Kick-off: hydrogen patrol quadcopter

We are starting a hydrogen fuel cell quadcopter for patrol flights along fences, pipelines and plant yards, where battery aircraft spend too long on the charger. Security contractors order it singly, each for a payload of their own. We expect to build 50 a year. It is a premium product.

What it must do:
- Carry 1.25 kg of customer payload besides its own cameras, and fly for up to two hours on one filling.
- Have a supply of 1,000 W continuous, at no more than 25.2 V.
- Carry two stabilised cameras, aimed separately, each covering at least 270 degrees of heading, and from the horizon to straight down.
- Travel assembled in a van rack of 800 x 800 mm, 850 mm high. Ready to fly without payload, it weighs no more than 5.5 kg.
- Shield the rotors at their sides. A 20 N push anywhere on a shield must not bring it to a blade.
- Keep some lift at a corner whose motor has stopped.
- Survive a 4 g landing on two feet with full payload. It works from hard, level pads, in dry weather, up to 30 C.

What it must fit:
- Customers' hydrogen cylinders are filled to 300 bar and have an M18 x 1.5 neck.
- Payload carriers are rigid plates with four M3 screws on a 160 x 60 mm rectangle.

In the field, the cylinder, the fuel cell unit and any rotor motor must come off without cutting or soldering a wire. The crew needs a hand control that makes the rotors safe before anyone reaches in.

We are a small drone workshop with bench assembly. The budget covers one small, simple production tool and no more, and nobody here can spend days on hand finishing.

## Design

**1. Mass and power come first**

The heavy bought items are the cylinder at 1,360 g, regulator 250, fuel cell module 1,345, eight motors 472 and propellers 96, together 3.5 kg. My estimate for the aircraft is 4.4 kg. Made parts, leads and gas could take it to 4.9 kg in flight, so I size for 4.9, and 6.15 kg with payload.

Four discs of 267 mm have 0.224 m2. Lifting 48 N takes 48^1.5 / sqrt(2 x 1.225 x 0.224) = 449 W ideally. At 57% for blades and drives together, that is about 790 W. With full payload it is about 1,110 W, which is more than the 1,000 W supply gives.

**2. Two rotors on each of four arms**

A stopped motor must leave lift at its corner, which rules out four single rotors. Eight rotors in a flat octagon would fit 212 mm propellers into the 800 mm limit. Their 0.282 m2 would save about 11% of power by the same sum. But they need 62% more guard length and four more arms, and a stopped motor would leave its own corner without lift.

Counter-rotating pairs win. Propellers of 309 mm would also fit the rack, but their rings would be 331 mm across. Stiffness falls with the cube of diameter, so 20 N at an edge would bring the same wall 6.7 mm inward by bending and 4 mm by twist, past the blade gap of 8.5 mm. The model stops at 267 mm propellers in 289 mm rings, 699 mm overall, until the thicker core that larger ones need is worked out.

**3. A guard that is stiff without weight**

The blades sweep heights from 370 to 421 mm, and I estimate that 14 N on a rotor bends its tips up by 5 mm. A 38 mm ring would leave them bare at both edges. Each ring is therefore 56 mm high, from 368 to 424 mm.

It is 2.5 mm thick: 2 mm of rigid foam between 0.2 mm carbon skins. The skins lie 1.15 mm from the middle, so EI = 100 GPa x 30 mm4 = 3 N m2. A solid nylon wall of that thickness has about 0.12. The blade gap is 8.5 mm, and I estimate that 38 N at mid-height closes it at the weakest place, so 20 N takes 4.5 mm. At an edge, 20 N also twists the ring, by about 3.5 mm at the blades' height. That uses 8 of the 8.5 mm. Nylon bushes keep the screws from crushing the foam.

**4. An upright cylinder as the spine**

A 3.0 litre cylinder, 110 mm across, stands on the centre line, so its mass stays central as it empties. It holds about 62 g of hydrogen: 62 x 33.3 Wh/g x 0.47 = 970 Wh, or 1.2 hours of hover. Two hours would need at least 101 g, and a cylinder some 860 g heavier. The hover would then take about 1,015 W, more than the supply gives, before any payload. I keep 3 litres for now, so the two hours are missed; the check below puts a question to the buyer about it.

The cylinder grows by 3 mm in girth when filled. A rigid clamp would either slacken or overload, so a spring of about 26 N/mm closes the top collar: 100 N empty, about 175 N full. Through rubber at a friction of 0.3, the grip is 2 pi x 100 x 0.3 = 188 N. The upper rotors at 14 N each pull 56 N. The middle collar only guides, with 111.7 mm clear inside its rubber strip. Two screws cross above the regulator's flange, so the cylinder stays in even with the clamp open.

**5. A tube truss for landing loads**

A 4 g landing on two feet puts 121 N on each. A plain 8 x 6 mm carbon arm from the hub would carry 121 N x 220 mm = 27 N m, or 775 MPa. That is too much.

I use two pyramids of 8 mm tube instead. Upper radials and diagonals carry the hanging motors. Lower radials and struts carry the standing motors, the legs and the cradle. The worst leg section, at its socket, sees 121 x sin 10.5 x 273 mm = 6.0 N m, or 175 MPa. The foot's offset puts 7 N m into the lower node; one tube taking all of it would see about 210 MPa. The diagonals, upper radials and posts are loaded less, and have a 7 mm bore.

**6. Motors that unplug**

At 1,200 W and 82% drive efficiency, each rotor gets 123 W. At 7,250 rpm that is 0.16 N m, against 0.19 rated and 0.28 peak. A stock 59 g outrunner of 380 rpm/V does this directly, on two ball bearings, so no reducer is needed.

Each motor sits on a 17 mm stand that holds its plug. Its screws tighten on aluminium sleeves, because nylon under a screw head creeps and lets go.

**7. The fuel cell in a turned cradle**

The cradle is turned 45 degrees to the arms, so four equal struts meet its long sides. The module stands on a ledge, held by four screws, and blows its air down through the tray. Once the cylinder and its regulator are out, it lifts 63 mm and slides out at one end. A 1,000 W module of this size is a special order. Its built-in battery covers peaks up to 1,200 W.

Gas goes from 300 to 0.5 bar at the neck, then through a bayonet coupling and a 6 x 4 mm hose.

**8. Two small camera heads**

Each head has direct-drive pan, roll and tilt motors with hollow shafts for the leads. The side-mounted tilt motor and arm load the roll axis with about 6 g x 22 mm + 4 g x 20 mm = 2 N mm, against 6 rated. Pan is vertical in level flight, where it works mainly against inertia and friction, with 20 N mm rated.

Four dampers of 0.5 N/mm under about 65 g give 28 Hz, well below the rotors' roughly 100 Hz. End stops protect the leads, and leave each pan a blind sector of 56 degrees.

Side-on, the front head hides about 37 degrees from the rear camera. With its blind sector elsewhere, that camera would keep only 304 - 37 = 267 degrees. Its stop tab is therefore fitted half a turn round, so that each blind sector faces the other head.

**9. Wires inside the structure**

Upper motor leads climb ducts in the basket and run out in the upper radials. Lower ones run in the struts. At 1,000 W and 19.6 V the current is 51 A, so the inlet plug is a 60 A type. The two speed controllers are held to 25 A each, so the motors get 1,200 W only from 24 V up. A locking switch cuts the motors, cameras and video together through transistors. The speed controllers, autopilot and radios share a vented bay on the cradle with the power board.

**Making, at 50 a year**

- Basket, collar, nodes, cradle, tray, stands and shells: sintered PA12. It needs no tools and allows hollow nodes and curved ducts. The nodes are open under the motors and the ducts are slit, so the powder gets out.
- Tubes: bought cut to length. Sockets are 8.4 mm, and the 0.2 mm bond line takes up print scatter in a jig.
- Guards: foam laser-cut and rolled hot, then bonded to bought skins.
- Feet: printed in TPU, which needs no mould.
- Camera arms and pan shaft: machined 7075 aluminium, for stiffness at small sections.
- Liner, guide strip and pads: laser-cut rubber.
- Power and gimbal boards: four-layer FR4, varnished except at sockets and test pads.

**Assembly and service**

1. Bond lower radials and nodes to the basket. Fit the power board and autopilot, then the cradle and struts, threading the wires as each joint closes.
2. Fit guards, lower stands, motors and propellers.
3. Bond the upper truss and collar, then fit the upper motors.
4. Fit speed controllers and radios. Build the camera heads on the bench, hang them on the tray, and bond the tray to its posts.
5. Add legs and feet, close the bay, slide in the module.
6. Lower in the cylinder with its regulator, fit the latch screws, set the spring length, connect the gas and test for leaks.

**Check against the brief**

The model below still lacks two changes asked for here; the larger propellers, with their rings and motors, and the moved switch must be in it before release.

- Size: met, 699 x 699 x 746 mm as drawn, in a rack of 800 x 800 x 850 mm. With the larger propellers in 354 mm rings, the arms must point to the rack's corners; it is then 2 x 354, or about 710 mm, across each way.
- Mass: met by estimate as drawn, 4.4 to 4.9 kg. That leaves 0.6 kg for the larger propellers, rings and motors; weigh the first one.
- 1.25 kg payload: missed for a whole flight. The stack alone lifts about 0.8 kg at 15 C, and less at 30 C. Half the 28.9 Wh battery covers the 110 W shortfall for about eight minutes, and only while the supply stays above about 22 V, because of the speed controllers' limit. It needs 330 mm propellers (1,110 x 267 / 330 = 898 W, or about 920 W at 30 C, before added mass) in rings with a thicker core; motors and mass are to be worked out.
- Two hours: missed, about 1.2 hours unladen, and at most 1.5 with the larger propellers (970 Wh / 640 W, before added mass). With full payload, those give at most 970 / 898 = 1.1 hours. Would the buyer accept landings for a fresh cylinder?
- 1,000 W and 25.2 V: met on rating; the supplier must confirm it, and cooling at 30 C is to be tested.
- Cameras: met for movement, 304 degrees between pan stops, and 32 up to 92 down. Straight down has only 2 degrees in hand, so while the aircraft leans into fast flight, a camera that faces backward cannot reach it. The blind sectors lie opposite each other, so each camera can look where the other cannot. Near the horizon, the legs block part of the view, and the other head can show at the picture's edge, so the clear view there is to be tested.
- Guard push: to be tested, 38 N estimated at mid-height for the 289 mm rings. A 20 N push at an edge leaves only about 0.5 mm to the blades, too little for an estimate, so the thicker core of the larger rings must leave more; test there too. The rings cover the blades with about 2 mm to spare at both edges, if the tips bend by no more than the 5 mm estimated; that is to be measured. They shield against side contact only.
- Stopped motor: the partner rotor still lifts; whether the aircraft holds height is to be tested.
- 4 g landing: tube stresses reach about 210 MPa by sum, against some 570 MPa in compression for woven carbon in epoxy; the joints and the cameras' clearance from the floor are to be drop-tested.
- Level pads: level cameras clear the floor by only 7 mm, and a head without power that drops to its roll stop by about 3 mm. Longer legs are the cure if customers need rough ground.
- Dry weather: met; the vented bay and module are unfit for rain.
- Cylinder neck: met, the regulator has an M18 x 1.5 stud and is rated for 300 bar.
- Payload plates: met for the screws only. A plain plate would hit the camera heads and block the exhaust, so it needs an opening round them. Would the buyer accept that, or must the heads and exhaust move clear of the plate?
- Field exchange: met, as every lead to these units has a plug, but the fuel cell unit comes out only after the cylinder.
- Safe switch: missed in part. It cuts the motors' supply, but sits about 70 mm from the centre line and nearly 200 mm below the lower blades, so a hand has to pass under them. The crew must stop them by radio before reaching for it. The switch must move to an arm out between two rings, where no hand passes under a blade. For a hand 90 mm wide, that is about 250 mm from the centre line as drawn, and about 290 mm with the larger propellers. At 250 mm, on a plain 8 x 6 mm tube from the cradle, it would shake at about 120 Hz, which is the rotors' own speed at 7,250 rpm. Further out it shakes more slowly, but larger propellers turn more slowly too. A stiffer arm, its hold on the cradle and the way of its leads are to be worked out.
- Tooling: open. The bonding and drilling jigs and the guards' drum are the only tools, and are not costed; whether the money for one tool covers them is to be worked out. A foot mould on top would exceed the budget, so the feet are printed.
- Hand finishing: not shown. Clearing powder from the prints and drilling the bonded guards are hand work, whose hours are to be worked out.
- Cost: not costed.

design.py (build123d, millimetres) builds the pieces and their assembly, and ends with product, the parts list, where each made piece names the folder of its shop programs. Its other words: bodies: what moves as one, the first standing still; joins: how the copies of a body hold; joints: a tree, each at 0 in the pose drawn; stops: copies that meet at the end of a range; springs: their two ends; cables: drawn only; order: each copy with the way it comes from, and how far; show: about six seconds of the product at work; carries: the load of its use; yearly: how many are made in a year; spec: the ratings, loads, sizes and flows of such a product; drives: what moves each axis; tools: tool points with their payload; balances: it walks, flies, swims or balances. Part 1 of 4:

FILE: design.py
"""Hydrogen fuel cell multirotor: four coaxial rotor pairs on a carbon tube truss, with two gimbal cameras."""

from math import acos, asin, atan, copysign, cos, degrees, pi, radians, sin, sqrt, tan

from build123d import *


# ---- Truss: one arm lies along +x, and the others follow at quarter turns
ARMS = {"right": 0, "back": 90, "left": 180, "front": 270}
ARM = 205  # centre line to a rotor axis
TUBE_D, TUBE_BORE, LIGHT_BORE = 8, 6, 7  # roll-wrapped carbon tube; what takes no landing load has the thinner wall
SOCKET_BORE, LEAD_IN = 8.4, 0.5  # a bond line of 0.2 takes up the print's scatter; the truss is bonded in a jig
SOCKET_D, RADIAL_SOCKET_D, LEG_SOCKET_D = 15.5, 16.5, 17
BLEND_R, BLEND_D, WEB_T = 18.5, 15, 13  # the round crotch between two sockets
PAD_D, PAD_T = 35, 8  # motor pad of a node
UPPER_WALL, LOWER_WALL = 2, 2.5  # the nodes are hollow, and open under the motors
PAD_GRIP, PAD_SLEEVE_D, WASHER_D, WASHER_T = 3, 5, 7, 0.5  # a motor screw is tightened on a metal sleeve, not on the nylon
UPPER_PAD_Z, LOWER_PAD_Z = 455, 336  # faces that the motors' stands sit on
UPPER_RADIAL_Z, LOWER_RADIAL_Z = 465, 328
NODE_MOUTH = 44  # rotor axis to the mouth of a radial socket
UPPER_RADIAL_FROM, UPPER_RADIAL_L = 66, 112
LOWER_RADIAL_FROM, LOWER_RADIAL_L = 24, 160
# Slanted members start on the rotor axis; places on them are measured from there.
DIAGONAL_Z, DIAGONAL_SLOPE = 464, 50
DIAGONAL_FROM, DIAGONAL_L, DIAGONAL_MOUTHS = 23, 200, (52, 200)
STRUT_Z, STRUT_SLOPE = 330, 50
STRUT_FROM, STRUT_L, STRUT_MOUTHS = 36, 180, (56, 200)
LEG_Z, LEG_SPLAY = 325, 10.5
LEG_FROM, LEG_L, LEG_MOUTH = 27, 300, 57
FOOT_D, FOOT_H, FOOT_TOP_D = 18, 7.5, 11
FOOT_PEG_D, FOOT_PEG_L = 5.8, 10

# ---- Cylinder and what holds it
TANK_D, TANK_LOW_Z, TANK_HIGH_Z = 110, 390, 691  # centres of its two domes
TANK_WALL = 4  # encloses 3.0 l
NECK_D, NECK_Z, NECK_THREAD, NECK_DEPTH = 25, 321, 18, 22  # M18 x 1.5 cylinder neck
NECK_SEAL_BORE, NECK_SEAL_CORD, GLAND_D, GLAND_DEPTH = 16, 2, 19.3, 2.9  # its O-ring lies in the stud's undercut, and the neck's recess squeezes it by a sixth
SHOULDER_D, SHOULDER_T = 34, 3  # the regulator's flange, which seats on the neck
LATCH_X, LATCH_Z, LATCH_L = 14.5, NECK_Z + 2, 40  # two M3 screws cross the hub over that flange, so that the cylinder cannot come out
LINER_T, LINER_H, LINER_GAP, LINER_SQUEEZE = 1, 12, 4, 0.15
GUIDE_PLAY = 0.85  # a filled cylinder is up to 111 across, and still slides by hand through the middle collar and its glued strip
COLLAR_R, COLLAR_BORE_R = 60, TANK_D / 2 + LINER_T - LINER_SQUEEZE
TOP_COLLAR_Z = 633
CLAMP_AT, CLAMP_R, CLAMP_SLIT, CLAMP_LUG, CLAMP_SWELL = 130, 69, 3, 6, 4  # clamp screw behind the cylinder
CLAMP_SCREW_L = 45  # its nut starts with the spring free and a full cylinder in the collar
# A spring of 26 N/mm under its nut follows the 3 of girth that the cylinder loses as it empties: 175 N when it is full, 100 N as drawn, empty.
SPRING_D, SPRING_WIRE, SPRING_COILS, SPRING_FREE, SPRING_L, SPRING_GUIDE_L = 9.6, 1.6, 5, 21, 17.2, 10
LARGE_WASHER_D, LARGE_WASHER_T = 9, 0.8
SHELF_Y, SHELF_SIZE, SHELF_RIM = 112, 24, 1.2  # the satellite receiver stands off the cylinder on a boom
BOOM_W, BOOM_DEPTH, BOOM_WALL = 22, 20, 1.2  # a tapered box on the back socket; its lowest mode, over 320 Hz, is above the blades' passing at full speed
MID_COLLAR_H, MID_MOUTH_R = 16, 78.5
STRAP_T, SPINE_W, SPINE_R = 1.5, 12, TANK_D / 2 + GUIDE_PLAY + LINER_T  # each strap has a thicker spine
WINDOW_ROWS = [(457, 28), (404, 19.5), (383, 13), (365, 6), (347, 3)]  # height and half width of the gaps between straps
HUB_D, HUB_BORE, HUB_Z, HUB_MOUTH_R = 47, 38, 320, 45  # the regulator passes through the bore
SEAT_PAD_D, SEAT_ANGLE = 10, 30  # rubber pads under the lower dome
GROOVE_W, GROOVE_H, RISER_R, GROOVE_SLOPE = 5.4, 2.9, 21.35, 28  # lead duct in each strap
GROOVE_WALL, GROOVE_SLIT = 0.85, 1.2  # its slit lets the powder out, and is too narrow for a wire
GROOVE_R = TANK_D / 2 + GUIDE_PLAY + GROOVE_WALL + GROOVE_H / 2  # its wall is flush with the guide strip

# ---- Guards
GUARD_D, GUARD_H, GUARD_Z = 289, 56, 368  # it covers both propellers, whose tips bend up by about 5 at full thrust
CORE_T, SKIN_T, BOND_T = 2, 0.2, 0.05  # a carbon sandwich: cured skins are bonded on a rigid foam core, in place of laying up prepreg
CORE_DEPTH = SKIN_T + BOND_T
GUARD_T = CORE_T + 2 * CORE_DEPTH
SADDLE_BUSH_D, TIE_BUSH_D = 6, 5  # hard points in the core, under each screw
GUARD_SEAM = 0.8  # over the saddle
GUARD_SCREW_Y, GUARD_SCREW_PITCH = 6.5, 22  # four screws beside the seam
SADDLE_W = 22
TIE_L, TIE_SCREW_PITCH = 30, 12  # a filler and two screws where two guards meet

# ---- Rotor drive: a stock 4006 outrunner of 380 rpm/V
MOTOR_D, MOTOR_H, MOTOR_BASE_D, MOTOR_BASE_H, BELL_Z, BELL_H = 44.5, 21, 34, 3.5, 4, 10.5
STAND_H, STAND_WALL, SKIRT_Z, SKIRT_H = 17, 1, 9, 11
TONGUE_W, TONGUE_ANGLES, PEG_H = 4, (60, 180, 300), 2  # the cover hangs in three notches of the stand, whose two pegs locate the motor
MOTOR_HOLES, MOTOR_TAP_DEPTH = (25, 19), 5  # M3 cross of the base; the node takes the 19 pair
VENT_D, VENT_R = 5, 12.5  # four cooling holes in the base
STATOR_D, STATOR_H, STATOR_Z, STATOR_SLOTS, MAGNETS = 40, 6, 6.5, 18, 24
STATOR_BORE, STATOR_YOKE, TOOTH_W, TOOTH_TIP, COIL_T = 22, 1.8, 1.8, 1, 1
FLUX_RING_T, MAGNET_T, MAGNET_W = 0.7, 1.3, 4.2
BEARING_TUBE_D, BEARING_TUBE_H, MOTOR_SHAFT_D, BEARING_D, BEARING_H = 11, 13.5, 4, 9, 4  # two 684 bearings
BEARING_ZS = (2, BEARING_TUBE_H - BEARING_H)
LEAD_TAB_R, LEAD_TAB_Z = 30, 1.5  # the tab of each stand points to its node
LEAD_R, PIGTAIL_R, OUTLET_W, OUTLET_H = 14, 19.2, 5, 4  # the truss's lead comes up inside the stand; the motor's own lies in a half turn round it
MOTOR_PLUG, MOTOR_PLUG_L, MOTOR_SOCKET_L, MOTOR_PLUG_Z = (11.5, 5.3), 10.5, 10, 10.5  # an MR30 pair joins them, with the caps over its solder cups
PROP_D, PROP_HUB_H, PROP_HOLES = 267, 7, 12  # 10.5 inch
UPPER_PITCH, LOWER_PITCH = 152, 165  # 6 and 6.5 inch: the lower works in the upper's wake, and so takes the same torque
BLADE_ROWS = [(7, 9), (15, 11), (28, 21), (45, 30), (62, 32), (85, 28), (108, 20), (124, 12), (PROP_D / 2, 3)]  # radius, chord
UPPER_PROP_AT = {"right": -5, "back": 90, "left": 128, "front": 134}
LOWER_PROP_AT = {"right": 90, "back": -2, "left": 143, "front": 136}

# ---- Power module and cradle: x along the module, z from the ledge that it stands on
CRADLE_TURN, CRADLE_Z = -45, 157
MODULE_L, MODULE_W, MODULE_TOP, MODULE_BOTTOM = 196, 84, 84, -71
FRAME_H, END_PLATE_H, END_PLATE_T, FRAME_CORNER = 30, 42, 6, 8
COVER_ROWS = [(FRAME_H, 186, 72), (MODULE_TOP, 169, 68)]  # height, length, width
COVER_T, COVER_R, COVER_CROWN_R = 1.5, 8, 900
BROW_L, BROW_H, BROW_RISE, FIN_X = 112, 15, 4, 52  # an arched brow over each air intake, between two fins
BUTTON_AT, LIGHT_L, LIGHT_Y = (24, 6), 116, -26.5  # the start button, and the status light's groove along the roof
TIE_HEADS = [(x, END_PLATE_H - 3) for x in (-86, -56, -24, 24, 56, 86)]
MODULE_WATTS = 1000
MODULE_BOARD_Z, CONVERTER_PHASES, CONVERTER_PITCH = 57, 5, 24
BATTERY_L, BATTERY_W, BATTERY_H, BATTERY_X = 140, 30, 20, -2
STACK_L, STACK_CHANNELS = 144, 12
STACK_DROP, STACK_PLAY, DUCT_T = 25, 0.2, 1.5  # the cells reach below the frame, and fill the duct's neck
FUNNEL_W, FUNNEL_NECK, FUNNEL_H, FUNNEL_R, FAN_D = 72, 22, 47, 6, 57  # it tapers from the first depth to the second
FAN_Z, FAN_H, FAN_HUB_D = -66, 14, 24
INLET_AT, INLET_TOP = (-48, 48), 50  # hydrogen inlet on the far side
OUTLET_Y, OUTLET_Z, SERIAL_X, SENSOR_X = 39, 64, 9, -10  # leads on the far side
SIGNAL_PLUG, SIGNAL_PLUG_NOSE = (4.2, 6.3, 5.7), 2.5  # four-pole JST GH plug, and how deep it sits in its socket
SIGNAL_SOCKET = (SIGNAL_PLUG[0] - 0.04, SIGNAL_PLUG[1] - 0.04, SIGNAL_PLUG_NOSE)
MODULE_SCREWS = [(x, z) for x in (-80, 80) for z in (5, 15)]  # through the far wall
CRADLE_L, CRADLE_W, CRADLE_TOP, CRADLE_BOTTOM, LEDGE_T, MODULE_PLAY = 201, 90, 20, -14, 2, 0.6
GATE_W, GATE_SILL = 62, -10  # the module lifts, and its duct leaves by a gap in the far end wall
MODULE_LIFT = GATE_SILL - MODULE_BOTTOM + 2  # its roof then passes 3 under the loom
POST_X, POST_Y, POST_Z, POST_L, POST_SOCKET_D = 90, 37, 93, 45, 15
POST_SOCKET_BOTTOM = -37
GALLERY_X, GALLERY_Y = 77, 39.5  # the lower motors' leads run here under the ledge

# ---- Avionics bay on the cradle's far side
BAY_L, BAY_BOTTOM, BAY_TOP, BAY_Y, BAY_T = 144, -36, 16, 75, 1.5
LID_SCREWS = [(side * (BAY_L / 2 - 4.4), z) for side in (-1, 1) for z in (BAY_BOTTOM + 4.4, BAY_TOP - 4.4)]
PCB_T, BOARD_CORNER = 1.6, 2
POWER_L, POWER_W, POWER_Y, POWER_Z = 54, 46, 50, -10
PILOT_SIZE, PILOT_HOLES, PILOT_HOLE_D, PILOT_STANDOFF = 36, 30.5, 3.2, 10  # 30.5 square M3 flight stack
MOUNT_HOLE_D, MOUNT_D, MOUNT_LIP = 4, 6.4, 2  # the autopilot floats in four silicone grommets
ESC_SIZE, ESC_HOLES, ESC_X, ESC_Y, ESC_Z, ESC_SPACER = 32, 20, 48, 60, -17, 5  # 20 square M2 flight stack
# Each controller's four motors have a latching twelve-pole Micro-Fit+ pair, whose panel half slides into a notch in the bay's roof.
PHASE_W, PHASE_T, PHASE_SOCKET_H, PHASE_EARS, PHASE_PITCH = 19, 7, 17, 22.2, 3
PHASE_PLUG_T, PHASE_PLUG_H, PHASE_NOSE, PHASE_CATCH, PHASE_BARB = 8.3, 8, 6, 1.2, 0.6
PHASE_X, PHASE_Y, PHASE_PANEL, PHASE_PROUD, PHASE_PLAY = 42, 71.3, 2.5, 8.5, 0.2
CAN_D, CAN_L, CAN_X, CAN_Z, CAN_PITCH, CAN_LEG_D, CAN_LEG_DROP = 10, 12.5, 58, 4.5, 5, 0.8, 7  # a bus capacitor on each controller
RADIO_SIZE, RADIO_T = 27, 1.2
PLUG_W, PLUG_T, PLUG_PITCH, PLUG_L, PLUG_NOSE, PLUG_WALL, PLUG_PINS = 15.5, 8.2, 7.2, 10, 7.5, 1, 16.35  # XT60; its pins enter the board that far behind its mouth
PLUG_Y = POWER_Y + PCB_T + PLUG_T / 2
LOOM_AT, LOOM_GROMMET, LOOM_BUNDLE = (31.5, 53.5), (10, 7, 13, 1.5), 8  # the lower motors' leads leave by a grommet: its hole, bore, flange and lip
LOOP_Z = 46  # they loop over into their plug
LOOM_Z, LOOM_BOW = 310, 25  # the upper motors' loom climbs in a slack bow beside the module, and crosses to the hub above the way that the module comes out
ANCHOR_Y, ANCHOR_BAR, CABLE_TIE_W, CABLE_TIE_T = 41, 2, 2.5, 1  # there a cable tie holds it to an eye on the hub
SIGNAL_HOLE_AT, SIGNAL_GROMMET = (-24, 67), (5, 3, 8, 1.5)
SWITCH_AT, SWITCH_D, SWITCH_PIVOT, SWITCH_THROW = (23.5, 66.5), 6, 6.9, 25  # M6 toggle switch
GIMBAL_LEAD_X, GIMBAL_LEAD_Y, GIMBAL_PLUG_WAY = 7, 53.2, (9.5, 5)  # a five-pole Pico-Clasp plug passes through
SIDE_LEAD_X, SIDE_LEAD_Z, PILOT_LEAD_Z = 23.5, -4, -25  # sockets of the video transmitter and the switch, and of the autopilot
BUS_PLUG, BUS_PITCH, BUS_SOCKET_L, BUS_PLUG_L, SHROUD, SHROUD_L = (10.2, 5.2), 5, 4, 9.5, 0.8, 5.5  # an upright XT30 pair for each speed controller's supply
BUS_X, BUS_Z, BUS_Y, BUS_HOLE, PIN_HOLE = 22.5, -13.5, 73, 1.8, 2.7  # its leads arch over the radio to the controller's outer edge

# ---- Payload tray: z from its top face
TRAY_Z, TRAY_T, TRAY_SKIN, TRAY_RIM, TRAY_SOCKET_H = 96, 5, 1.5, 2, 10
STUB_Z, STUB_L, STUB_LEAN, STUB_DEPTH = -4, 26, 36, 18  # four free sockets for a payload's tubes
STUB_PIN_AT, STUB_PIN_SEAT, STUB_PIN_L = 17, 10.3, 16  # an M3 screw goes across each socket and its tube, from below
PAYLOAD_GRID, PAYLOAD_BOSS_D, PAYLOAD_BOSS_H, PAYLOAD_Z = (160, 60), 8, 7, 46  # four M3 inserts for a rigid carrier, and the payload's centre
TRAY_LEAD_Y, TRAY_INSERT_DEPTH = 38, 3.8

# ---- Gimbals: x forward, z from the roll axis
GIMBALS = {"front camera": (50, 0, 48), "rear camera": (-50, 92, 53)}  # place along the tray, heading, tilt down
GIMBAL_Z = 25
DAMPER_D, DAMPER_H, DAMPER_GRID = 8, 7, (42, 36)
DAMPER_WALL, DAMPER_END_D, DAMPER_END_T, DAMPER_THREAD = 0.4, 5.5, 0.8, 3.6
BASE_T, BASE_BOSS_H, BOARD_PILOT = 3, 2, 1.7
SNUBBERS, SNUBBER_D, DAMPER_TRAVEL = [(18.7, -29.5), (-18.7, 29.5)], 5, 1  # two sleeved screws of the tray stop the base after that much travel, each way
SNUBBER_L = BASE_T + 2 * DAMPER_TRAVEL  # the cameras are levelled for landing; on their stops they then keep 6 off the floor
SERVICE_LOOP = 14  # the feed sags under the tray, so that a gimbal can be lowered and unplugged
BASE_Z = TRAY_Z - TRAY_T - DAMPER_H - BASE_T
DRIVER_L, DRIVER_W, DRIVER_HOLES, DRIVER_BORE, DRIVER_LOOM_Y = 33, 48, (26, 41), 5, 7
ENCODER_SOCKET = (5.7, -0.6)  # mouth of the socket for the roll and tilt encoders' supply
PAN_MOTOR_D, PAN_MOTOR_H, PAN_HOLES, PAN_BORE = 23, 9, 12, 5
SHAFT_D, SHAFT_BORE, SHAFT_FLANGE_D, SHAFT_FLANGE_T, SHAFT_PILOT_H, SPIGOT_L = 7, 3.3, 16, 2, 1, 4.5
HUB_SEAT, SPIGOT_PLAY, FLAT_W, FLAT_DEPTH = 6, 0.05, 2.5, 0.4  # an M2 set screw bears on a flat sunk in the spigot
SHAFT_SCREW_ANGLES = (60, 180, 300)
PAN_STOP, ROLL_STOP, TILT_STOPS = 152, 32, (-32, 92)  # end stops, 2 degrees past the working ranges; pan counts from the tray's long axis, tilt downward
TAB_W, TAB_R, TAB_T, FINGER_R = 4, 14.5, 1, 12.2  # pan: a tab under the shaft's flange meets a finger of the base
TAB_TURNS = (0, 180)  # the rear camera's tab points backward, so that each blind sector faces the other head
STOP_PIN_D, STOP_R, ROLL_PIN_L, TILT_PIN_L, STOP_EAR = 2, 9.6, 16, 12, 10  # roll: two pins meet the roll arm; tilt: a pin meets two lugs on the ball
TILT_PIN_Z, LUG_ARC, LUG_H = 5.4, 25, 3
SMALL_MOTOR_D, SMALL_MOTOR_H, SMALL_HOLES, SMALL_BORE = 16, 10, 10, 3.5
YOKE_T, YOKE_W, YOKE_BEVEL, BEVEL_CLEAR = 4.5, 6.4, 1.2, 0.5
EAR_SPAN, EAR_L, YOKE_GRIP = 15, 6, 2.8  # the ears that a motor is screwed to; the grip lies under a screw's head
PAN_ARM_Z, PAN_ARM_R = 24, 14
PAN_HUB_W, PAN_HUB_FRONT, PAN_HUB_TOP, PAN_HUB_BLEND = 8.5, 5.75, 30, 3.5
ROLL_MOTOR_X, ROLL_ARM_R = -25, 20
YOKE_GROOVE_W, YOKE_GROOVE_DEPTH, YOKE_LEAD, ROLL_WAY = 3.2, 2.7, 1.4, 4  # groove for the camera loom, the loom's depth in it, and its hole
BUSH_BORE, PAN_BUSH_BORE, BUSH_SQUEEZE, PAN_BUSH_L = 3.5, 4.4, 0.2, 1  # rubber bushes line both arms' holes; silicone beds the loom in the grooves
BALL_D, BALL_T, BALL_X, BALL_FLAT = 36, 1.3, 18, 17
BARREL_D, BARREL_X, BARREL_BORE, BEZEL_T, WINDOW_D, WINDOW_T = 19, 17.5, 15, 1.6, 15, 0.7
CAMERA_SIZE, CAMERA_BACK, CAMERA_FRONT, LENS_D, LENS_X = 14, -6, 4, 12, 16.5
CUSHION_SIZE, CUSHION_T, CUSHION_ROOM = 12, 3, 2  # foam that presses the camera on its seat
SHELL_SCREWS, SHELL_SCREW_Y, SHELL_PILOT, SHELL_PILOT_DEPTH = [(0, 11.5), (0, -11.5)], 2.5, 1.3, 7

# ---- Gas line, leads and small parts
REGULATOR_AF, REGULATOR_BODY_H, BONNET_D, BONNET_H, NIPPLE_D, NIPPLE_L = 30, 20, 26, 14, 8, 9.5
BAYONET_D, BAYONET_Z, BAYONET_TURN, NIPPLE_PLAY = 2, 2.8, 60, 0.1  # two pins on the nipple lock the coupling
LIP_RELIEF, LIP_ROOT = 0.8, 20  # the lip over each track is sunk, from that angle behind the seat on, so that it can spring
BAYONET_BORE, BAYONET_DEPTH = 9, 4.2  # the coupling is wider where its slots are, so that the O-ring passes them untouched
SEAL_BORE, SEAL_CORD, SEAL_Z, SEAL_GROOVE_W = 5.5, 1.5, 6.8, 2.1  # an O-ring on the nipple, squeezed by a sixth
SENSOR_Z, SENSOR_R = -25.5, 17  # the pressure sensor's socket, which passes through the hub once its plug is out
COUPLING_D, COUPLING_H, COUPLING_OUT = 13, 18, 12.5
HOSE_D, HOSE_BORE, HOSE_R, BARB_D, BARB_L, GAS_BORE = 6, 4, 20, 4.6, 8, 2.5  # 6 x 4 hose on barbs
UNION_D, UNION_L, UNION_NUT_D = 8, 5, 10  # M8 x 0.75 behind each barb, for the nut that clamps the hose
PHASE_D, SIGNAL_D, THIN_D, POWER_D, BUS_D, WAY_D = 2.7, 1.6, 1, 4, 2.4, 4
WIRE_D, LOOM_HALF = 1.3, PHASE_D / 2 + 0.1  # a motor's lead is three 20 AWG ETFE wires, bundled or side by side; four leads lie two by two
CAMERA_LEAD_D, GIMBAL_PHASE_D, ENCODER_LEAD_D = 1.3, 1.2, 0.9  # seven 32 AWG, three 28 AWG and three 32 AWG PTFE wires, each 0.42 or 0.56 across
BEND = 3.05  # bend radius of a cable, in diameters
M3_CLEAR, M2_CLEAR, M16_CLEAR, PRINT_PLAY = 3.4, 2.4, 1.8, 0.3
GLUE_PLAY = 0.1
INSERT_L, INSERT_DEPTH = {3: 4, 2: 3}, 5.2  # heat-set inserts, by thread; the hole is 1 wider than the thread

UP, DOWN = (Align.CENTER, Align.CENTER, Align.MIN), (Align.CENTER, Align.CENTER, Align.MAX)
X, Y, Z = Vector(1, 0, 0), Vector(0, 1, 0), Vector(0, 0, 1)
DIAGONAL = Vector(-cos(radians(DIAGONAL_SLOPE)), 0, sin(radians(DIAGONAL_SLOPE)))
STRUT = Vector(-cos(radians(STRUT_SLOPE)), 0, -sin(radians(STRUT_SLOPE)))
LEG = Vector(sin(radians(LEG_SPLAY)), 0, -cos(radians(LEG_SPLAY)))
DIAGONAL_ROOT, STRUT_ROOT, LEG_ROOT = (Vector(ARM, 0, z) for z in (DIAGONAL_Z, STRUT_Z, LEG_Z))
UPPER_NODE, LOWER_NODE = Vector(ARM, 0, UPPER_PAD_Z), Vector(ARM, 0, LOWER_PAD_Z)
LEG_REACH = LEG_Z / cos(radians(LEG_SPLAY))  # root to the floor
SOLE = Plane.XY.rotated((0, LEG_SPLAY, 0))  # the floor, as a foot sees it
CRADLE = Location((0, 0, CRADLE_Z), CRADLE_TURN)
TRAY = Location((0, 0, TRAY_Z), CRADLE_TURN)
ANCHOR_AT = Vector((CRADLE * Pos(-PHASE_X, PHASE_Y)).position.X, ANCHOR_Y, LOOM_Z)
ANCHOR_ARM = Vector(0, ANCHOR_Y, LOWER_RADIAL_Z) - ANCHOR_AT  # from the loom to the hub's back socket
ANCHOR = Plane(ANCHOR_AT, x_dir=Y.cross(ANCHOR_ARM), z_dir=Y).location
CORNERS = [(1, -1), (1, 1), (-1, 1), (-1, -1)]


# ---- Features that many pieces share

def grid(length, width):
    return [(x * length / 2, y * width / 2) for x, y in CORNERS]


def rod(start, way, d, length, mode=Mode.ADD):
    """A round boss or hole that runs from start along way."""
    with Locations(Plane(start, z_dir=way)):
        Cylinder(d / 2, length, align=UP, mode=mode)


def hole(start, way, d, depth):
    rod(start, way, d, depth, Mode.SUBTRACT)


def socket(mouth, way, depth, d=SOCKET_BORE, lead_in=LEAD_IN, mode=Mode.SUBTRACT):
    """A bore with a lead-in chamfer."""
    bore = Solid.make_cylinder(d / 2, depth) + Solid.make_cone(d / 2 + lead_in, d / 2, lead_in)
    with Locations(Plane(mouth, z_dir=way)):
        add(bore, mode=mode)


def block(x0, x1, y0, y1, z0, z1, mode=Mode.ADD):
    with Locations(((x0 + x1) / 2, (y0 + y1) / 2, (z0 + z1) / 2)):
        Box(abs(x1 - x0), abs(y1 - y0), abs(z1 - z0), mode=mode)


def turned(point, angle):
    return Vector(point).rotate(Axis.Z, angle)


def bends(corners, radius):
    """For each inner corner of a run: start, middle and end of its arc, each with its direction. A fourth number is that corner's own radius."""
    points = [Vector(tuple(c)[:3]) for c in corners]
    arcs = []
    for before, corner, after, given in zip(points, points[1:], points[2:], corners[1:]):
        r = (*given, radius)[3]
        into, out = (corner - before).normalized(), (after - corner).normalized()
        half = acos(into.dot(out)) / 2
        middle = corner + (out - into).normalized() * r * (1 / cos(half) - 1)
        arcs.append([(corner - into * r * tan(half), into), (middle, (into + out).normalized()), (corner + out * r * tan(half), out)])
    return points, arcs


def course(corners, radius):
    """A run of straights and arcs, as a wire."""
    points, arcs = bends(corners, radius)
    edges, last = [], points[0]
    for (start, _), (middle, _), (end, _) in arcs:
        if (start - last).length > 1e-4:
            edges.append(Edge.make_line(last, start))
        edges.append(Edge.make_three_point_arc(start, middle, end))
        last = end
    if (points[-1] - last).length > 1e-4:
        edges.append(Edge.make_line(last, points[-1]))
    return Wire(edges)


def pipe(corners, radius, d, mode=Mode.ADD):
    """A round section swept along a run."""
    path = course(corners, radius)
    with BuildSketch(Plane(path @ 0, z_dir=path % 0)) as section:
        Circle(d / 2)
    sweep(section.sketch, path, mode=mode)


def band(corners, radius, across, thick, wide, mode=Mode.ADD, turn=0):
    """A flat section swept along a run that lies square to across."""
    path = course(corners, radius)
    with BuildSketch(Plane(path @ 0, x_dir=across, z_dir=path % 0)) as section:
        Rectangle(wide, thick, turn)
    sweep(section.sketch, path, mode=mode)


def crotch(corner, one, other, wall=0):
    """The round blend and the web between two sockets that leave a corner in the xz plane; with wall, the room inside them."""
    (start, _), (middle, _), (end, _) = bends([corner + one, corner, corner + other], BLEND_R)[1][0]
    pipe([start, corner, end], BLEND_R, BLEND_D - 2 * wall)
    web = Face(Wire([Edge.make_line(corner, start), Edge.make_three_point_arc(start, middle, end), Edge.make_line(end, corner)]))
    extrude(web, WEB_T / 2 - wall, both=True)


def sector(r0, r1, start, angle):
    """Part of a ring, as a sketch."""
    with BuildSketch() as section:
        with BuildLine():
            inner, outer = CenterArc((0, 0), r0, start, angle), CenterArc((0, 0), r1, start, angle)
            Line(inner @ 0, outer @ 0)
            Line(inner @ 1, outer @ 1)
        make_face()
    return section.sketch


def crossing(root, way, axis, value):
    """Where a slanted member has that value along an axis."""
    return root + way * ((value - root.dot(axis)) / way.dot(axis))


# ---- Courses of the leads inside the fittings, for the arm along +x

def strap_course(y=0, inward=0):
    """Up through the hub, round the lower dome and up a strap into the upper radial tube."""
    slope, riser, r = radians(GROOVE_SLOPE), RISER_R - inward, GROOVE_R - inward
    height = lambda x: TANK_LOW_Z - r / cos(slope) + x * tan(slope)
    return [(riser, y, height(riser), BEND * PHASE_D + inward), (r, y, height(r), r), (r, y, UPPER_RADIAL_Z, BEND * PHASE_D)]


LOWER_LOOM = {"right": (-1, 1), "back": (-1, -1), "left": (1, 1), "front": (1, -1)}  # each lead's corner of the bundle


def gallery_course(name):
    """From the end of a strut, down the cradle's wall, under the ledge and up behind the lower speed controller to the grommet."""
    on_strut = lambda s: turned(STRUT_ROOT + STRUT * s - Z * CRADLE_Z, ARMS[name] - CRADLE_TURN)
    knee = on_strut(STRUT_FROM + STRUT_L + 3.5)
    x, y = (at + side * LOOM_HALF for at, side in zip(LOOM_AT, LOWER_LOOM[name]))
    z = {"right": -14, "back": -8.5, "left": -11.5, "front": -7.5}[name]
    into_bay = [(x, GALLERY_Y, z), (x, y, z + 6)]
    rest = {"right": [(x, y, z)],
            "back": [(knee.X + 12, GALLERY_Y, z), *into_bay],
            "left": [(knee.X + 12, -GALLERY_Y, z), (GALLERY_X, -GALLERY_Y, z), (GALLERY_X, GALLERY_Y, z), *into_bay],
            "front": [(GALLERY_X, 2 - GALLERY_Y, z), (GALLERY_X, GALLERY_Y, z), *into_bay]}[name]
    return [on_strut(STRUT_FROM + STRUT_L - 2), knee, (knee.X, knee.Y, z), *rest, (x, y, BAY_TOP - 2 * BAY_T)]


# ---- Truss

def carbon_tube(length, bore=TUBE_BORE):
    with BuildPart() as tube:
        with BuildSketch():
            Circle(TUBE_D / 2)
            Circle(bore / 2, mode=Mode.SUBTRACT)
        extrude(amount=length)
    return tube.part


def make_diagonal():
    return carbon_tube(DIAGONAL_L, LIGHT_BORE)


def make_upper_radial():
    return carbon_tube(UPPER_RADIAL_L, LIGHT_BORE)


def make_lower_radial():
    return carbon_tube(LOWER_RADIAL_L)


def make_strut():
    return carbon_tube(STRUT_L)


def make_leg():
    return carbon_tube(LEG_L)


def make_post():
    return carbon_tube(POST_L, LIGHT_BORE)


PAD_SCREWS = [Y * side * MOTOR_HOLES[1] / 2 for side in (-1, 1)]


def pad_room(way, wall):
    """The pocket in a motor's seat."""
    rod(-way, way, PAD_D - 2 * wall, PAD_T - wall + 1)


def pad_posts(way):
    """What the room leaves standing round the two screws."""
    for at in PAD_SCREWS:
        hole(at - way, way, WASHER_D + 3.4, 60)


def motor_seat(way):
    """Two sleeved M3 screws through the pad; their heads are sunk in scallops in the sockets' flanks."""
    for at in PAD_SCREWS:
        socket(at, way, PAD_T, PAD_SLEEVE_D + 2 * GLUE_PLAY, 0.3)
        hole(at + way * PAD_GRIP, way, WASHER_D + 0.4, 60)


def upper_node_sockets():
    """Mouth, way and depth of each socket. The diagonal's runs right through, so that the tube slides in through the pad"""
    return [(Vector(-NODE_MOUTH, 0, UPPER_RADIAL_Z - UPPER_PAD_Z), X, NODE_MOUTH + UPPER_RADIAL_FROM + UPPER_RADIAL_L - ARM),
            (DIAGONAL_ROOT - UPPER_NODE + DIAGONAL * DIAGONAL_MOUTHS[0], -DIAGONAL, DIAGONAL_MOUTHS[0] + 18)]


def make_upper_node():
    """Origin: middle of the motor's seat."""
    root, radial_z = DIAGONAL_ROOT - UPPER_NODE, UPPER_RADIAL_Z - UPPER_PAD_Z
    corner, mouth = crossing(root, DIAGONAL, Z, radial_z), root + DIAGONAL * DIAGONAL_MOUTHS[0]
    tube_end, wall = UPPER_RADIAL_FROM + UPPER_RADIAL_L - ARM, UPPER_WALL
    with BuildPart() as room:
        pad_room(Z, wall)
        rod((tube_end, 0, radial_z), X, RADIAL_SOCKET_D - 2 * wall, -tube_end - 7)
        rod(root + DIAGONAL * DIAGONAL_FROM, -DIAGONAL, SOCKET_D - 2 * wall, DIAGONAL_FROM + 7)
        crotch(corner, -X, DIAGONAL, wall)
        hole((tube_end + wall, 0, radial_z), -X, RADIAL_SOCKET_D - wall, NODE_MOUTH)  # the bonded lengths stay solid
        hole(root + DIAGONAL * (DIAGONAL_FROM - 1), DIAGONAL, SOCKET_D - wall, NODE_MOUTH)
        pad_posts(Z)
    with BuildPart() as node:
        Cylinder(PAD_D / 2, PAD_T, align=UP)
        fillet(node.edges().group_by(Axis.Z)[-1], 1)
        rod((-NODE_MOUTH, 0, radial_z), X, RADIAL_SOCKET_D, NODE_MOUTH - 7)
        rod(mouth, -DIAGONAL, SOCKET_D, DIAGONAL_MOUTHS[0] + 7)
        crotch(corner, -X, DIAGONAL)
        split(bisect_by=Plane.XY)
        add(room.part, mode=Mode.SUBTRACT)
        for bore in upper_node_sockets():
            socket(*bore)
        pipe([(-LEAD_R, 0, -1), (-LEAD_R, 0, radial_z), (tube_end - 1, 0, radial_z)], BEND * PHASE_D, WAY_D + 1, Mode.SUBTRACT)  # motor leads
        hole((tube_end - 1, 0, radial_z), X, LIGHT_BORE, 4)
        motor_seat(Z)
    return node.part


def lower_node_sockets():
    """The strut's runs right through, like the diagonal's"""
    return [(Vector(-NODE_MOUTH, 0, LOWER_RADIAL_Z - LOWER_PAD_Z), X, NODE_MOUTH + LOWER_RADIAL_FROM + LOWER_RADIAL_L - ARM),
            (LEG_ROOT - LOWER_NODE + LEG * LEG_MOUTH, -LEG, LEG_MOUTH - LEG_FROM),
            (STRUT_ROOT - LOWER_NODE + STRUT * STRUT_MOUTHS[0], -STRUT, STRUT_MOUTHS[0] + 14)]


def make_lower_node():
    """Origin: middle of the motor's seat."""
    strut, leg, radial_z = STRUT_ROOT - LOWER_NODE, LEG_ROOT - LOWER_NODE, LOWER_RADIAL_Z - LOWER_PAD_Z
    strut_mouth, leg_mouth = strut + STRUT * STRUT_MOUTHS[0], leg + LEG * LEG_MOUTH
    fork = Axis(strut, STRUT).intersect(Axis(leg, LEG))
    tube_end, wall = LOWER_RADIAL_FROM + LOWER_RADIAL_L - ARM, LOWER_WALL
    with BuildPart() as room:
        pad_room(-Z, wall)
        rod(strut + STRUT * STRUT_FROM, -STRUT, SOCKET_D - 2 * wall, STRUT_FROM + 2)
        rod(leg + LEG * LEG_FROM, -LEG, LEG_SOCKET_D - 2 * wall, LEG_FROM + 7)
        crotch(crossing(strut, STRUT, Z, radial_z), -X, STRUT, wall)
        crotch(Vector(fork), STRUT, LEG, wall)
        hole((tube_end + wall, 0, radial_z), -X, RADIAL_SOCKET_D - wall, NODE_MOUTH)  # the bonded lengths stay solid
        hole(strut + STRUT * (STRUT_FROM - 1), STRUT, SOCKET_D - wall, NODE_MOUTH)
        hole(leg + LEG * (LEG_FROM - wall), LEG, LEG_SOCKET_D - wall, NODE_MOUTH)
        pad_posts(-Z)
    with BuildPart() as node:
        Cylinder(PAD_D / 2, PAD_T, align=DOWN)
        fillet(node.edges().group_by(Axis.Z)[0], 1)
        rod((-NODE_MOUTH, 0, radial_z), X, RADIAL_SOCKET_D, NODE_MOUTH - 3)
        rod(strut_mouth, -STRUT, SOCKET_D, STRUT_MOUTHS[0])
        rod(leg_mouth, -LEG, LEG_SOCKET_D, LEG_MOUTH + 7)
        crotch(crossing(strut, STRUT, Z, radial_z), -X, STRUT)
        crotch(Vector(fork), STRUT, LEG)
        split(bisect_by=Plane.XY, keep=Keep.BOTTOM)
        add(room.part, mode=Mode.SUBTRACT)
        for bore in lower_node_sockets():
            socket(*bore)
        hole((-LEAD_R, 0, 0), -Z, WAY_D, -crossing(strut, STRUT, X, -LEAD_R).Z)  # motor leads
        motor_seat(-Z)
    return node.part


def make_foot():
    """Origin: middle of the sole; z runs up the leg."""
    floor = LEG_REACH - LEG_FROM - LEG_L
    with BuildPart() as foot:
        with BuildSketch(Plane(origin=(0, 0, 0), x_dir=SOLE.x_dir, z_dir=-Y)):
            with BuildLine():
                Polyline((FOOT_TOP_D / 2, FOOT_H), (0, FOOT_H), (0, 0), (FOOT_D / 2, 0))
                RadiusArc((FOOT_D / 2, 0), (FOOT_TOP_D / 2, FOOT_H), -FOOT_D * 0.6)
            make_face()
        revolve(axis=Axis((0, 0, 0), SOLE.z_dir))
        hole((0, 0, floor), Z, SOCKET_BORE, FOOT_H)
        with Locations((0, 0, floor)):
            Cone(FOOT_PEG_D / 2, FOOT_PEG_D / 2 - 0.1, FOOT_PEG_L, align=UP)  # plugs the tube
        chamfer(foot.edges().group_by(Axis.Z)[-1], LEAD_IN)
    return foot.part


def receiver_exit():
    """Out of the top of the diagonal along +x, and up through the boom."""
    knee = DIAGONAL_ROOT + DIAGONAL * (DIAGONAL_FROM + DIAGONAL_L + 2)
    return [knee - DIAGONAL * 5, knee, Vector(knee.X, 0, TOP_COLLAR_Z + LINER_H)]


def top_collar_socket():
    return DIAGONAL_ROOT + DIAGONAL * DIAGONAL_MOUTHS[1] - Z * TOP_COLLAR_Z, DIAGONAL, DIAGONAL_FROM + DIAGONAL_L - DIAGONAL_MOUTHS[1]


def make_top_collar():
    """Origin: centre of the underside. It is drawn as clamped: it is bonded in on a plug of 111.5, and springs open to that when its screw is out."""
    origin, mouth = Z * TOP_COLLAR_Z, top_collar_socket()[0]
    lugs, tip, shelf = CLAMP_SLIT + 2 * CLAMP_LUG, SHELF_Y + SHELF_SIZE / 2, SHELF_SIZE + 2 * PRINT_PLAY
    with BuildPart() as boom:  # open at its tip, where the powder leaves
        with BuildSketch(Plane.XY.offset(LINER_H - BOOM_WALL)), Locations((0, SHELF_Y)):
            RectangleRounded(shelf + 2 * SHELF_RIM, shelf + 2 * SHELF_RIM, 2 + SHELF_RIM)
        extrude(amount=BOOM_WALL + SHELF_RIM)
        with BuildSketch(Plane.XY.offset(LINER_H)), Locations((0, SHELF_Y)):
            RectangleRounded(shelf, shelf, 2)
        extrude(amount=SHELF_RIM, mode=Mode.SUBTRACT)
        for wall, root, mode in ((0, COLLAR_R - 3, Mode.ADD), (BOOM_WALL, COLLAR_R, Mode.SUBTRACT)):
            with BuildSketch(Plane.YZ):
                Polygon((root, LINER_H - BOOM_DEPTH + wall), (tip, LINER_H - 6 + wall), (tip, LINER_H - wall), (root, LINER_H - wall), align=None)
            extrude(amount=BOOM_W / 2 - wall, both=True, mode=mode)
    with BuildPart() as flare:  # from the ring into a socket
        with BuildSketch(Plane.YZ):
            Rectangle(SOCKET_D + 9, 6, align=(Align.CENTER, Align.MAX))
            with Locations((0, -6.1)), GridLocations(SOCKET_D + 10, 0, 2, 1):
                Circle(6, mode=Mode.SUBTRACT)
        extrude(amount=COLLAR_R + 1)
        Cylinder(COLLAR_R, LINER_H, align=DOWN, mode=Mode.INTERSECT)
    with BuildPart() as collar:
        Cylinder(COLLAR_R, LINER_H, align=UP)
        fillet(collar.edges().group_by(Axis.Z)[-1], 2)
        with PolarLocations(0, 4):
            rod(mouth, DIAGONAL, SOCKET_D - 0.5, 34)
            add(flare.part)
        with Locations(Rot(0, 0, CLAMP_AT)):
            block(COLLAR_BORE_R, CLAMP_R + SPRING_D / 2 + 0.5, -lugs / 2, lugs / 2, 0, LINER_H)
            rod((4 * CLAMP_SWELL, 0, 0), Z, 2 * (COLLAR_R - 3 * CLAMP_SWELL), LINER_H)  # the ring swells toward the lugs
            rod((CLAMP_R, -lugs / 2, LINER_H / 2), -Y, SPRING_D - 2 * SPRING_WIRE - 2 * PRINT_PLAY, SPRING_GUIDE_L)  # the spring's guide
        split(bisect_by=Plane.XY.offset(LINER_H), keep=Keep.BOTTOM)
        add(boom.part)
        hole((0, 0, -20), Z, 2 * COLLAR_BORE_R, 40)
        with PolarLocations(0, 4):
            socket(*top_collar_socket())
        pipe([turned(c, ARMS["back"]) - origin for c in receiver_exit()], BEND * SIGNAL_D, 3, Mode.SUBTRACT)  # receiver lead
        with Locations(Rot(0, 0, CLAMP_AT)):
            block(0, 2 * CLAMP_R, -CLAMP_SLIT / 2, CLAMP_SLIT / 2, -LINER_H, LINER_H, Mode.SUBTRACT)
            hole((CLAMP_R, lugs / 2, LINER_H / 2), -Y, M3_CLEAR, lugs + SPRING_GUIDE_L)
    return collar.part


def make_clamp_spring():
    return sleeve(SPRING_D, SPRING_D - 2 * SPRING_WIRE, SPRING_L)


def rubber_ring(bore_r):
    """A strip inside a collar, open along +x."""
    gap = degrees(LINER_GAP / bore_r)
    with BuildPart() as ring:
        with BuildSketch(Plane.XZ.rotated((0, 0, gap / 2))):
            with Locations((bore_r - LINER_T, 0)):
                Rectangle(LINER_T, LINER_H, align=Align.MIN)
        revolve(axis=Axis.Z, revolution_arc=360 - gap)
    return ring.part


def make_liner():
    return rubber_ring(COLLAR_BORE_R)


def make_guide_strip():
    return rubber_ring(SPINE_R)


def make_seat_pad():
    with BuildPart() as pad:
        Cylinder(SEAT_PAD_D / 2, LINER_T, align=UP)
    return pad.part


def seat_way(angle):
    """From the lower dome's centre to a seat pad."""
    return turned((sin(radians(SEAT_ANGLE)), 0, -cos(radians(SEAT_ANGLE))), angle + 45)


def guard_screws():
    """Where each screw meets the outside of the guard along +x, and the way that it points."""
    half = degrees(asin(GUARD_SCREW_Y / (GUARD_D / 2)))
    return [(Vector(ARM, 0, GUARD_Z + (GUARD_H + step) / 2) + turned(-X, a) * GUARD_D / 2, turned(-X, a))
            for a in (-half, half) for step in (-GUARD_SCREW_PITCH, GUARD_SCREW_PITCH)]


def tie_screws():
    """The same for the screws that join it to the guards on either side."""
    return [(Vector(ARM, 0, GUARD_Z + (GUARD_H + step) / 2) + turned(-X, a) * GUARD_D / 2, turned(-X, a)) for a in (-45, 45) for step in (-TIE_SCREW_PITCH, TIE_SCREW_PITCH)]


def basket_sockets():
    return [(Vector(mouth, 0, z - TANK_LOW_Z), -X, mouth - end) for mouth, z, end in ((MID_MOUTH_R, UPPER_RADIAL_Z, UPPER_RADIAL_FROM), (HUB_MOUTH_R, LOWER_RADIAL_Z, LOWER_RADIAL_FROM))]


def capsule(r, height):
    """Half section of a cup with a round bottom about the origin."""
    with BuildSketch(Plane.XZ) as section:
        with BuildLine():
            Polyline((r, 0), (r, height), (0, height), (0, -r))
            RadiusArc((0, -r), (r, 0), -r)
        make_face()
    return section.sketch

def make_basket():
    """Middle collar, four straps round the lower dome, and the hub of the lower radials. Origin: centre of that dome."""
    origin = Z * TANK_LOW_Z
    top, upper, lower = (z - TANK_LOW_Z for z in (UPPER_RADIAL_Z + MID_COLLAR_H / 2, UPPER_RADIAL_Z, LOWER_RADIAL_Z))
    edge = [(w, z - TANK_LOW_Z) for z, w in WINDOW_ROWS]
    with BuildPart() as relief:  # between the spines the straps are thin
        revolve(capsule(COLLAR_R - STRAP_T, top - MID_COLLAR_H), Axis.Z)
        Box(3 * COLLAR_R, SPINE_W, 4 * top, mode=Mode.SUBTRACT)
        Box(SPINE_W, 3 * COLLAR_R, 4 * top, mode=Mode.SUBTRACT)
        split(bisect_by=Plane.XY.offset(edge[-1][1] + 2))
    with BuildPart() as fittings:  # what each arm adds
        block(SPINE_R - 2, COLLAR_R + 2, -SADDLE_W / 2, SADDLE_W / 2, GUARD_Z - TANK_LOW_Z + 2, GUARD_Z + GUARD_H - TANK_LOW_Z)
        block(SPINE_R - 8, SPINE_R, -SADDLE_W / 2, SADDLE_W / 2, GUARD_Z - TANK_LOW_Z + 2, 0)
        hole(Vector(ARM, 0, GUARD_Z) - origin, Z, GUARD_D, GUARD_H)  # the guard's saddle
        rod((MID_MOUTH_R, 0, upper), -X, SOCKET_D, MID_MOUTH_R - SPINE_R + 2)
        with BuildSketch(Plane.XY.offset(upper)):  # the collar flares into the socket
            Polygon((SPINE_R - 2, -14), (COLLAR_R - 1.8, -14), (COLLAR_R + 6, -5), (COLLAR_R + 6, 5), (COLLAR_R - 1.8, 14), (SPINE_R - 2, 14), align=None)
        extrude(amount=5, both=True)
        block(SPINE_R, COLLAR_R + 3, -4.5, 4.5, upper - 10.5, upper)  # heel under the socket
        rod((HUB_MOUTH_R, 0, lower), -X, SOCKET_D, HUB_MOUTH_R - HUB_BORE / 2 + 3)
        block(HUB_D / 2 - 2, HUB_MOUTH_R - 11, -4.5, 4.5, lower, lower + 15)  # web between socket and dome
    def duct(inward, start, end):
        """The leads' course from the height start on; it stops at the height end, or runs on into the radial tube."""
        *turns, last = strap_course(0, inward)
        rest = [(last[0], 0, end, 0)] if end else [last, (UPPER_RADIAL_FROM + 1, 0, UPPER_RADIAL_Z, 0)]
        return [(x, y, z - TANK_LOW_Z, r) for x, y, z, r in [(RISER_R - inward, 0, start, 0), *turns, *rest]]

    strip_z = UPPER_RADIAL_Z + MID_COLLAR_H / 2 - LINER_H
    with BuildPart() as sheath:  # the duct's wall keeps the leads off the cylinder
        band(duct(0, HUB_Z + 8, strip_z - 0.5), 0, Y, GROOVE_H + 2 * GROOVE_WALL, GROOVE_W + 2 * GROOVE_WALL)
    with BuildPart() as cuts:  # what each arm takes away
        band(duct(0, HUB_Z - 1, None), 0, Y, GROOVE_H, GROOVE_W)
        band(duct(GROOVE_H / 2 + GROOVE_WALL / 2, HUB_Z - 1, strip_z - 6), 0, Y, 3 * GROOVE_WALL, GROOVE_SLIT)
        for bore in basket_sockets():
            socket(*bore, mode=Mode.ADD)
        for at, way in guard_screws():
            rod(at - way - origin, way, 4, 8)
    with BuildPart() as basket:
        revolve(capsule(COLLAR_R, top), Axis.Z)
        for angle in (45, 135):
            with BuildSketch(Plane.XZ.rotated((0, 0, angle))) as gap:
                with BuildLine():
                    side = Spline(*edge)
                    mirror(side, Plane.YZ)
                    Line(edge[0], (-edge[0][0], edge[0][1]))
                    ThreePointArc(edge[-1], (0, edge[-1][1] - 2), (-edge[-1][0], edge[-1][1]))
                make_face()
                fillet(gap.vertices().group_by(Axis.Y)[-1], 3)
            extrude(amount=2 * COLLAR_R, both=True, mode=Mode.SUBTRACT)
        rod(Z * HUB_Z - origin, Z, HUB_D, 18)
        with Locations(Z * LATCH_Z - origin), GridLocations(2 * LATCH_X, 0, 2, 1):  # bosses of the latch screws
            for way in (Y, -Y):
                rod(way * LATCH_L / 2, -way, 7.5, 5.5)
                hole(way * LATCH_L / 2, way, 6.2, 3)
            hole(-Y * LATCH_L / 2, Y, M3_CLEAR, LATCH_L)
            hole(-Y * LATCH_L / 2, Y, 4, INSERT_L[3] + 0.3)
        with PolarLocations(0, 4):
            add(fittings.part)
        revolve(capsule(SPINE_R, top), Axis.Z, mode=Mode.SUBTRACT)
        add(relief.part, mode=Mode.SUBTRACT)
        socket(Z * HUB_Z - origin, Z, 25, HUB_BORE)
        with BuildPart(), Locations(Pos(-origin) * ANCHOR):  # the cable tie's eye
            block(-2.5, 2.5, 6 - ANCHOR_ARM.length, -LOOM_BUNDLE / 2, -3.5, 3.5)
            with Locations((0, -ANCHOR_BAR, 0)):
                add(sleeve(LOOM_BUNDLE + 2 * (CABLE_TIE_T + 0.5), LOOM_BUNDLE, CABLE_TIE_W + 2 * PRINT_PLAY, Align.CENTER), mode=Mode.SUBTRACT)
        with PolarLocations(0, 4):
            add(sheath.part)
            rod(seat_way(0) * (TANK_D / 2 + LINER_T), seat_way(0), SEAT_PAD_D + 2, 2.5)
            add(cuts.part, mode=Mode.SUBTRACT)
    return basket.part


def guard_layer(depth, thick, saddle_hole, tie_hole):
    """A strip rolled to a ring that far under the guard's outside, with its seam at -x. Origin: centre of the lower edge."""
    gap = degrees(GUARD_SEAM / (GUARD_D / 2))
    with BuildPart() as layer:
        with BuildSketch(Plane.XZ.rotated((0, 0, 180 + gap / 2))):
            with Locations((GUARD_D / 2 - depth - thick, 0)):
                Rectangle(thick, GUARD_H, align=Align.MIN)
        revolve(axis=Axis.Z, revolution_arc=360 - gap)
        for screws, d in ((guard_screws(), saddle_hole), (tie_screws(), tie_hole)):
            for at, way in screws:
                hole(at - Vector(ARM, 0, GUARD_Z) + way, -way, d, GUARD_T + 2)
    return layer.part


def make_guard():
    """The core, of rigid PMI foam. With its skins the ring has EI = 3 N m2, and at mid-height it takes 38 N at its weakest place, and 94 N head-on, to close the gap to the blades."""
    return guard_layer(CORE_DEPTH, CORE_T, SADDLE_BUSH_D + GLUE_PLAY, TIE_BUSH_D + GLUE_PLAY)


def make_outer_skin():
    """Both skins are drilled through from the bushes once they are bonded."""
    return guard_layer(0, SKIN_T, M3_CLEAR, M2_CLEAR)


def make_inner_skin():
    return guard_layer(GUARD_T - SKIN_T, SKIN_T, M3_CLEAR, M2_CLEAR)


def make_guard_tie():
    """Origin: between two guards, at their lower edges; they lie along y."""
    with BuildPart() as tie:
        with BuildSketch():
            Rectangle(TIE_L, 10)
            with Locations((0, ARM / sqrt(2)), (0, -ARM / sqrt(2))):
                Circle(GUARD_D / 2, mode=Mode.SUBTRACT)
        extrude(amount=GUARD_H)
        for step in (-TIE_SCREW_PITCH, TIE_SCREW_PITCH):
            hole((0, -2, (GUARD_H + step) / 2), Y, M2_CLEAR + 0.4, 4)
    return tie.part


# ---- Rotor drive. The stand lies on z = 0 and so does the motor's base; the node is toward -x.

MOTOR_TAPS = [(MOTOR_HOLES[0] / 2, 0), (-MOTOR_HOLES[0] / 2, 0), (0, MOTOR_HOLES[1] / 2), (0, -MOTOR_HOLES[1] / 2)]


MOTOR_SOCKET_X = BEND * PHASE_D - LEAD_R  # where the truss's lead has turned level
MOTOR_PAIR = Plane((MOTOR_SOCKET_X + MOTOR_SOCKET_L, 0, MOTOR_PLUG_Z), x_dir=Z, z_dir=X).location


def make_motor_stand():
    """It is bonded on a node's pad. The motor's plug and socket lie on edge in its pocket, whose ends keep them mated"""
    r, (wide, thick) = MOTOR_BASE_D / 2, MOTOR_PLUG
    back, front, cheek = MOTOR_SOCKET_X - PRINT_PLAY, MOTOR_SOCKET_X + MOTOR_SOCKET_L + MOTOR_PLUG_L + PRINT_PLAY, thick / 2 + PRINT_PLAY
    with BuildPart() as stand:
        Cylinder(r, STAND_H, align=UP)
        block(-LEAD_TAB_R, 0.5 - r, -2.5, 2.5, LEAD_TAB_Z, LEAD_TAB_Z + 3)
        hole((0, 0, STAND_WALL), Z, 2 * (r - STAND_WALL), STAND_H)
        block(back - STAND_WALL, r - STAND_WALL, -cheek - STAND_WALL, cheek + STAND_WALL, 0, STAND_H)
        block(-STAND_WALL / 2, STAND_WALL / 2, 0.5 - r, r - 0.5, 0, STAND_H)  # web through the sleeves' columns
        for at in PAD_SCREWS:
            rod(at, Z, PAD_SLEEVE_D + 2 * (STAND_WALL + GLUE_PLAY), STAND_H)
            socket(at + Z * STAND_H, -Z, STAND_H, PAD_SLEEVE_D + 2 * GLUE_PLAY, 0.2)
        with PolarLocations(VENT_R, 2, 135):
            peg = VENT_D - PRINT_PLAY
            block(0, r - VENT_R - 0.5, -1.5, 1.5, STAND_H - 3, STAND_H)
            rod(Z * (STAND_H - 3), Z, peg, 3 + PEG_H - LEAD_IN)
            with Locations(Z * (STAND_H + PEG_H)):
                Cone(peg / 2, peg / 2 - LEAD_IN, LEAD_IN, align=DOWN)
        block(back, front, -cheek, cheek, STAND_WALL, STAND_H, Mode.SUBTRACT)
        with Locations(((back + front) / 2, 0, 0)), GridLocations(MOTOR_PLUG_L, 0, 2, 1):
            Box(STAND_WALL, 2 * cheek + STAND_WALL, MOTOR_PLUG_Z - wide / 2, align=UP)  # the pair lies on two ribs
        block(back - 2 * STAND_WALL, r + 1, -LOOM_HALF, LOOM_HALF, MOTOR_PLUG_Z - 2 * WIRE_D, STAND_H, Mode.SUBTRACT)  # both leads drop into a slot
        hole((-LEAD_R, 0, 0), Z, WAY_D - 0.4, STAND_WALL)
        with Locations(*[Rot(0, 0, a) for a in TONGUE_ANGLES]):
            block(r - 2, r + 1, -TONGUE_W / 2 - 0.2, TONGUE_W / 2 + 0.2, SKIRT_Z, STAND_H, Mode.SUBTRACT)
    return stand.part


def make_lead_cover():
    """It keeps the slack of the motor's lead out of the propeller. The motor's base clamps its three tongues in the stand. Origin: as the stand's."""
    r = MOTOR_BASE_D / 2
    with BuildPart() as cover:
        with Locations(Z * SKIRT_Z):
            add(sleeve(MOTOR_D, MOTOR_D - 2 * STAND_WALL, SKIRT_H))
        with Locations(*[Rot(0, 0, a) for a in TONGUE_ANGLES]):
            block(r - 1.5, MOTOR_D / 2 - 0.5, -TONGUE_W / 2, TONGUE_W / 2, SKIRT_Z, SKIRT_Z + 1.5)
            block(r - 1.5, r, -TONGUE_W / 2, TONGUE_W / 2, SKIRT_Z, STAND_H)
    return cover.part


def keyed_section(width, thick, inset=0):
    """The outline of an XT or MR connector."""
    with BuildSketch() as section:
        Rectangle(width - 2 * inset, thick - 2 * inset)
        chamfer(section.vertices().group_by(Axis.X)[-1], 0.3 * thick - inset / 2)
    return section.sketch


def live_half(size, length):
    """The supply's half of an XT30 or MR30 pair; its shrouded contacts stand out of the face at z = 0."""
    extrude(keyed_section(*size), -length)
    extrude(keyed_section(*size, SHROUD - 0.02), SHROUD_L)


def load_half(size, length):
    with BuildPart() as plug:
        extrude(keyed_section(*size), length)
        extrude(keyed_section(*size, SHROUD), SHROUD_L + 0.2, mode=Mode.SUBTRACT)
    return plug.part


def make_motor_socket():
    with BuildPart() as outlet:
        live_half(MOTOR_PLUG, MOTOR_SOCKET_L)
    return outlet.part


def make_motor_plug():
    return load_half(MOTOR_PLUG, MOTOR_PLUG_L)


def make_motor_base():
    """A dish with four tapped bosses, the bearing tube, a spoked ring for the stator, and the lead's outlet."""
    with BuildPart() as base:
        Cylinder(MOTOR_BASE_D / 2, MOTOR_BASE_H, align=UP)
        chamfer(base.edges().group_by(Axis.Z)[0], 0.3)
        hole((0, 0, 1.5), Z, MOTOR_BASE_D - 1.8, MOTOR_BASE_H)
        with PolarLocations(VENT_R, 4, 45):
            Cylinder(VENT_D / 2, MOTOR_BASE_H, align=UP, mode=Mode.SUBTRACT)
        with Locations(*MOTOR_TAPS):
            Cylinder(2.7, MOTOR_TAP_DEPTH, align=UP)
            Cylinder(1.5, MOTOR_TAP_DEPTH, align=UP, mode=Mode.SUBTRACT)
        Cylinder(BEARING_TUBE_D / 2, BEARING_TUBE_H, align=UP)
        with BuildSketch(Plane.XY.offset(STATOR_Z)):
            Circle(STATOR_BORE / 2)
            Circle(STATOR_BORE / 2 - 0.8, mode=Mode.SUBTRACT)
            with PolarLocations(0, 2, 45, 180):
                Rectangle(STATOR_BORE - 1, 1.2)
        extrude(amount=STATOR_H)
        block(-PIGTAIL_R - WIRE_D, 0.5 - MOTOR_BASE_D / 2, -OUTLET_W / 2, OUTLET_W / 2, 0, OUTLET_H)
        hole((0, 0, 0), Z, BEARING_D - 1, BEARING_TUBE_H)
        hole((0, 0, 0), Z, BEARING_D, BEARING_ZS[0] + BEARING_H)
        hole((0, 0, BEARING_ZS[1]), Z, BEARING_D, BEARING_H)
    return base.part


def make_motor_bearing():
    with BuildPart() as bearing:
        Cylinder(BEARING_D / 2, BEARING_H, align=UP)
        hole((0, 0, 0), Z, MOTOR_SHAFT_D + 0.05, BEARING_H)
    return bearing.part
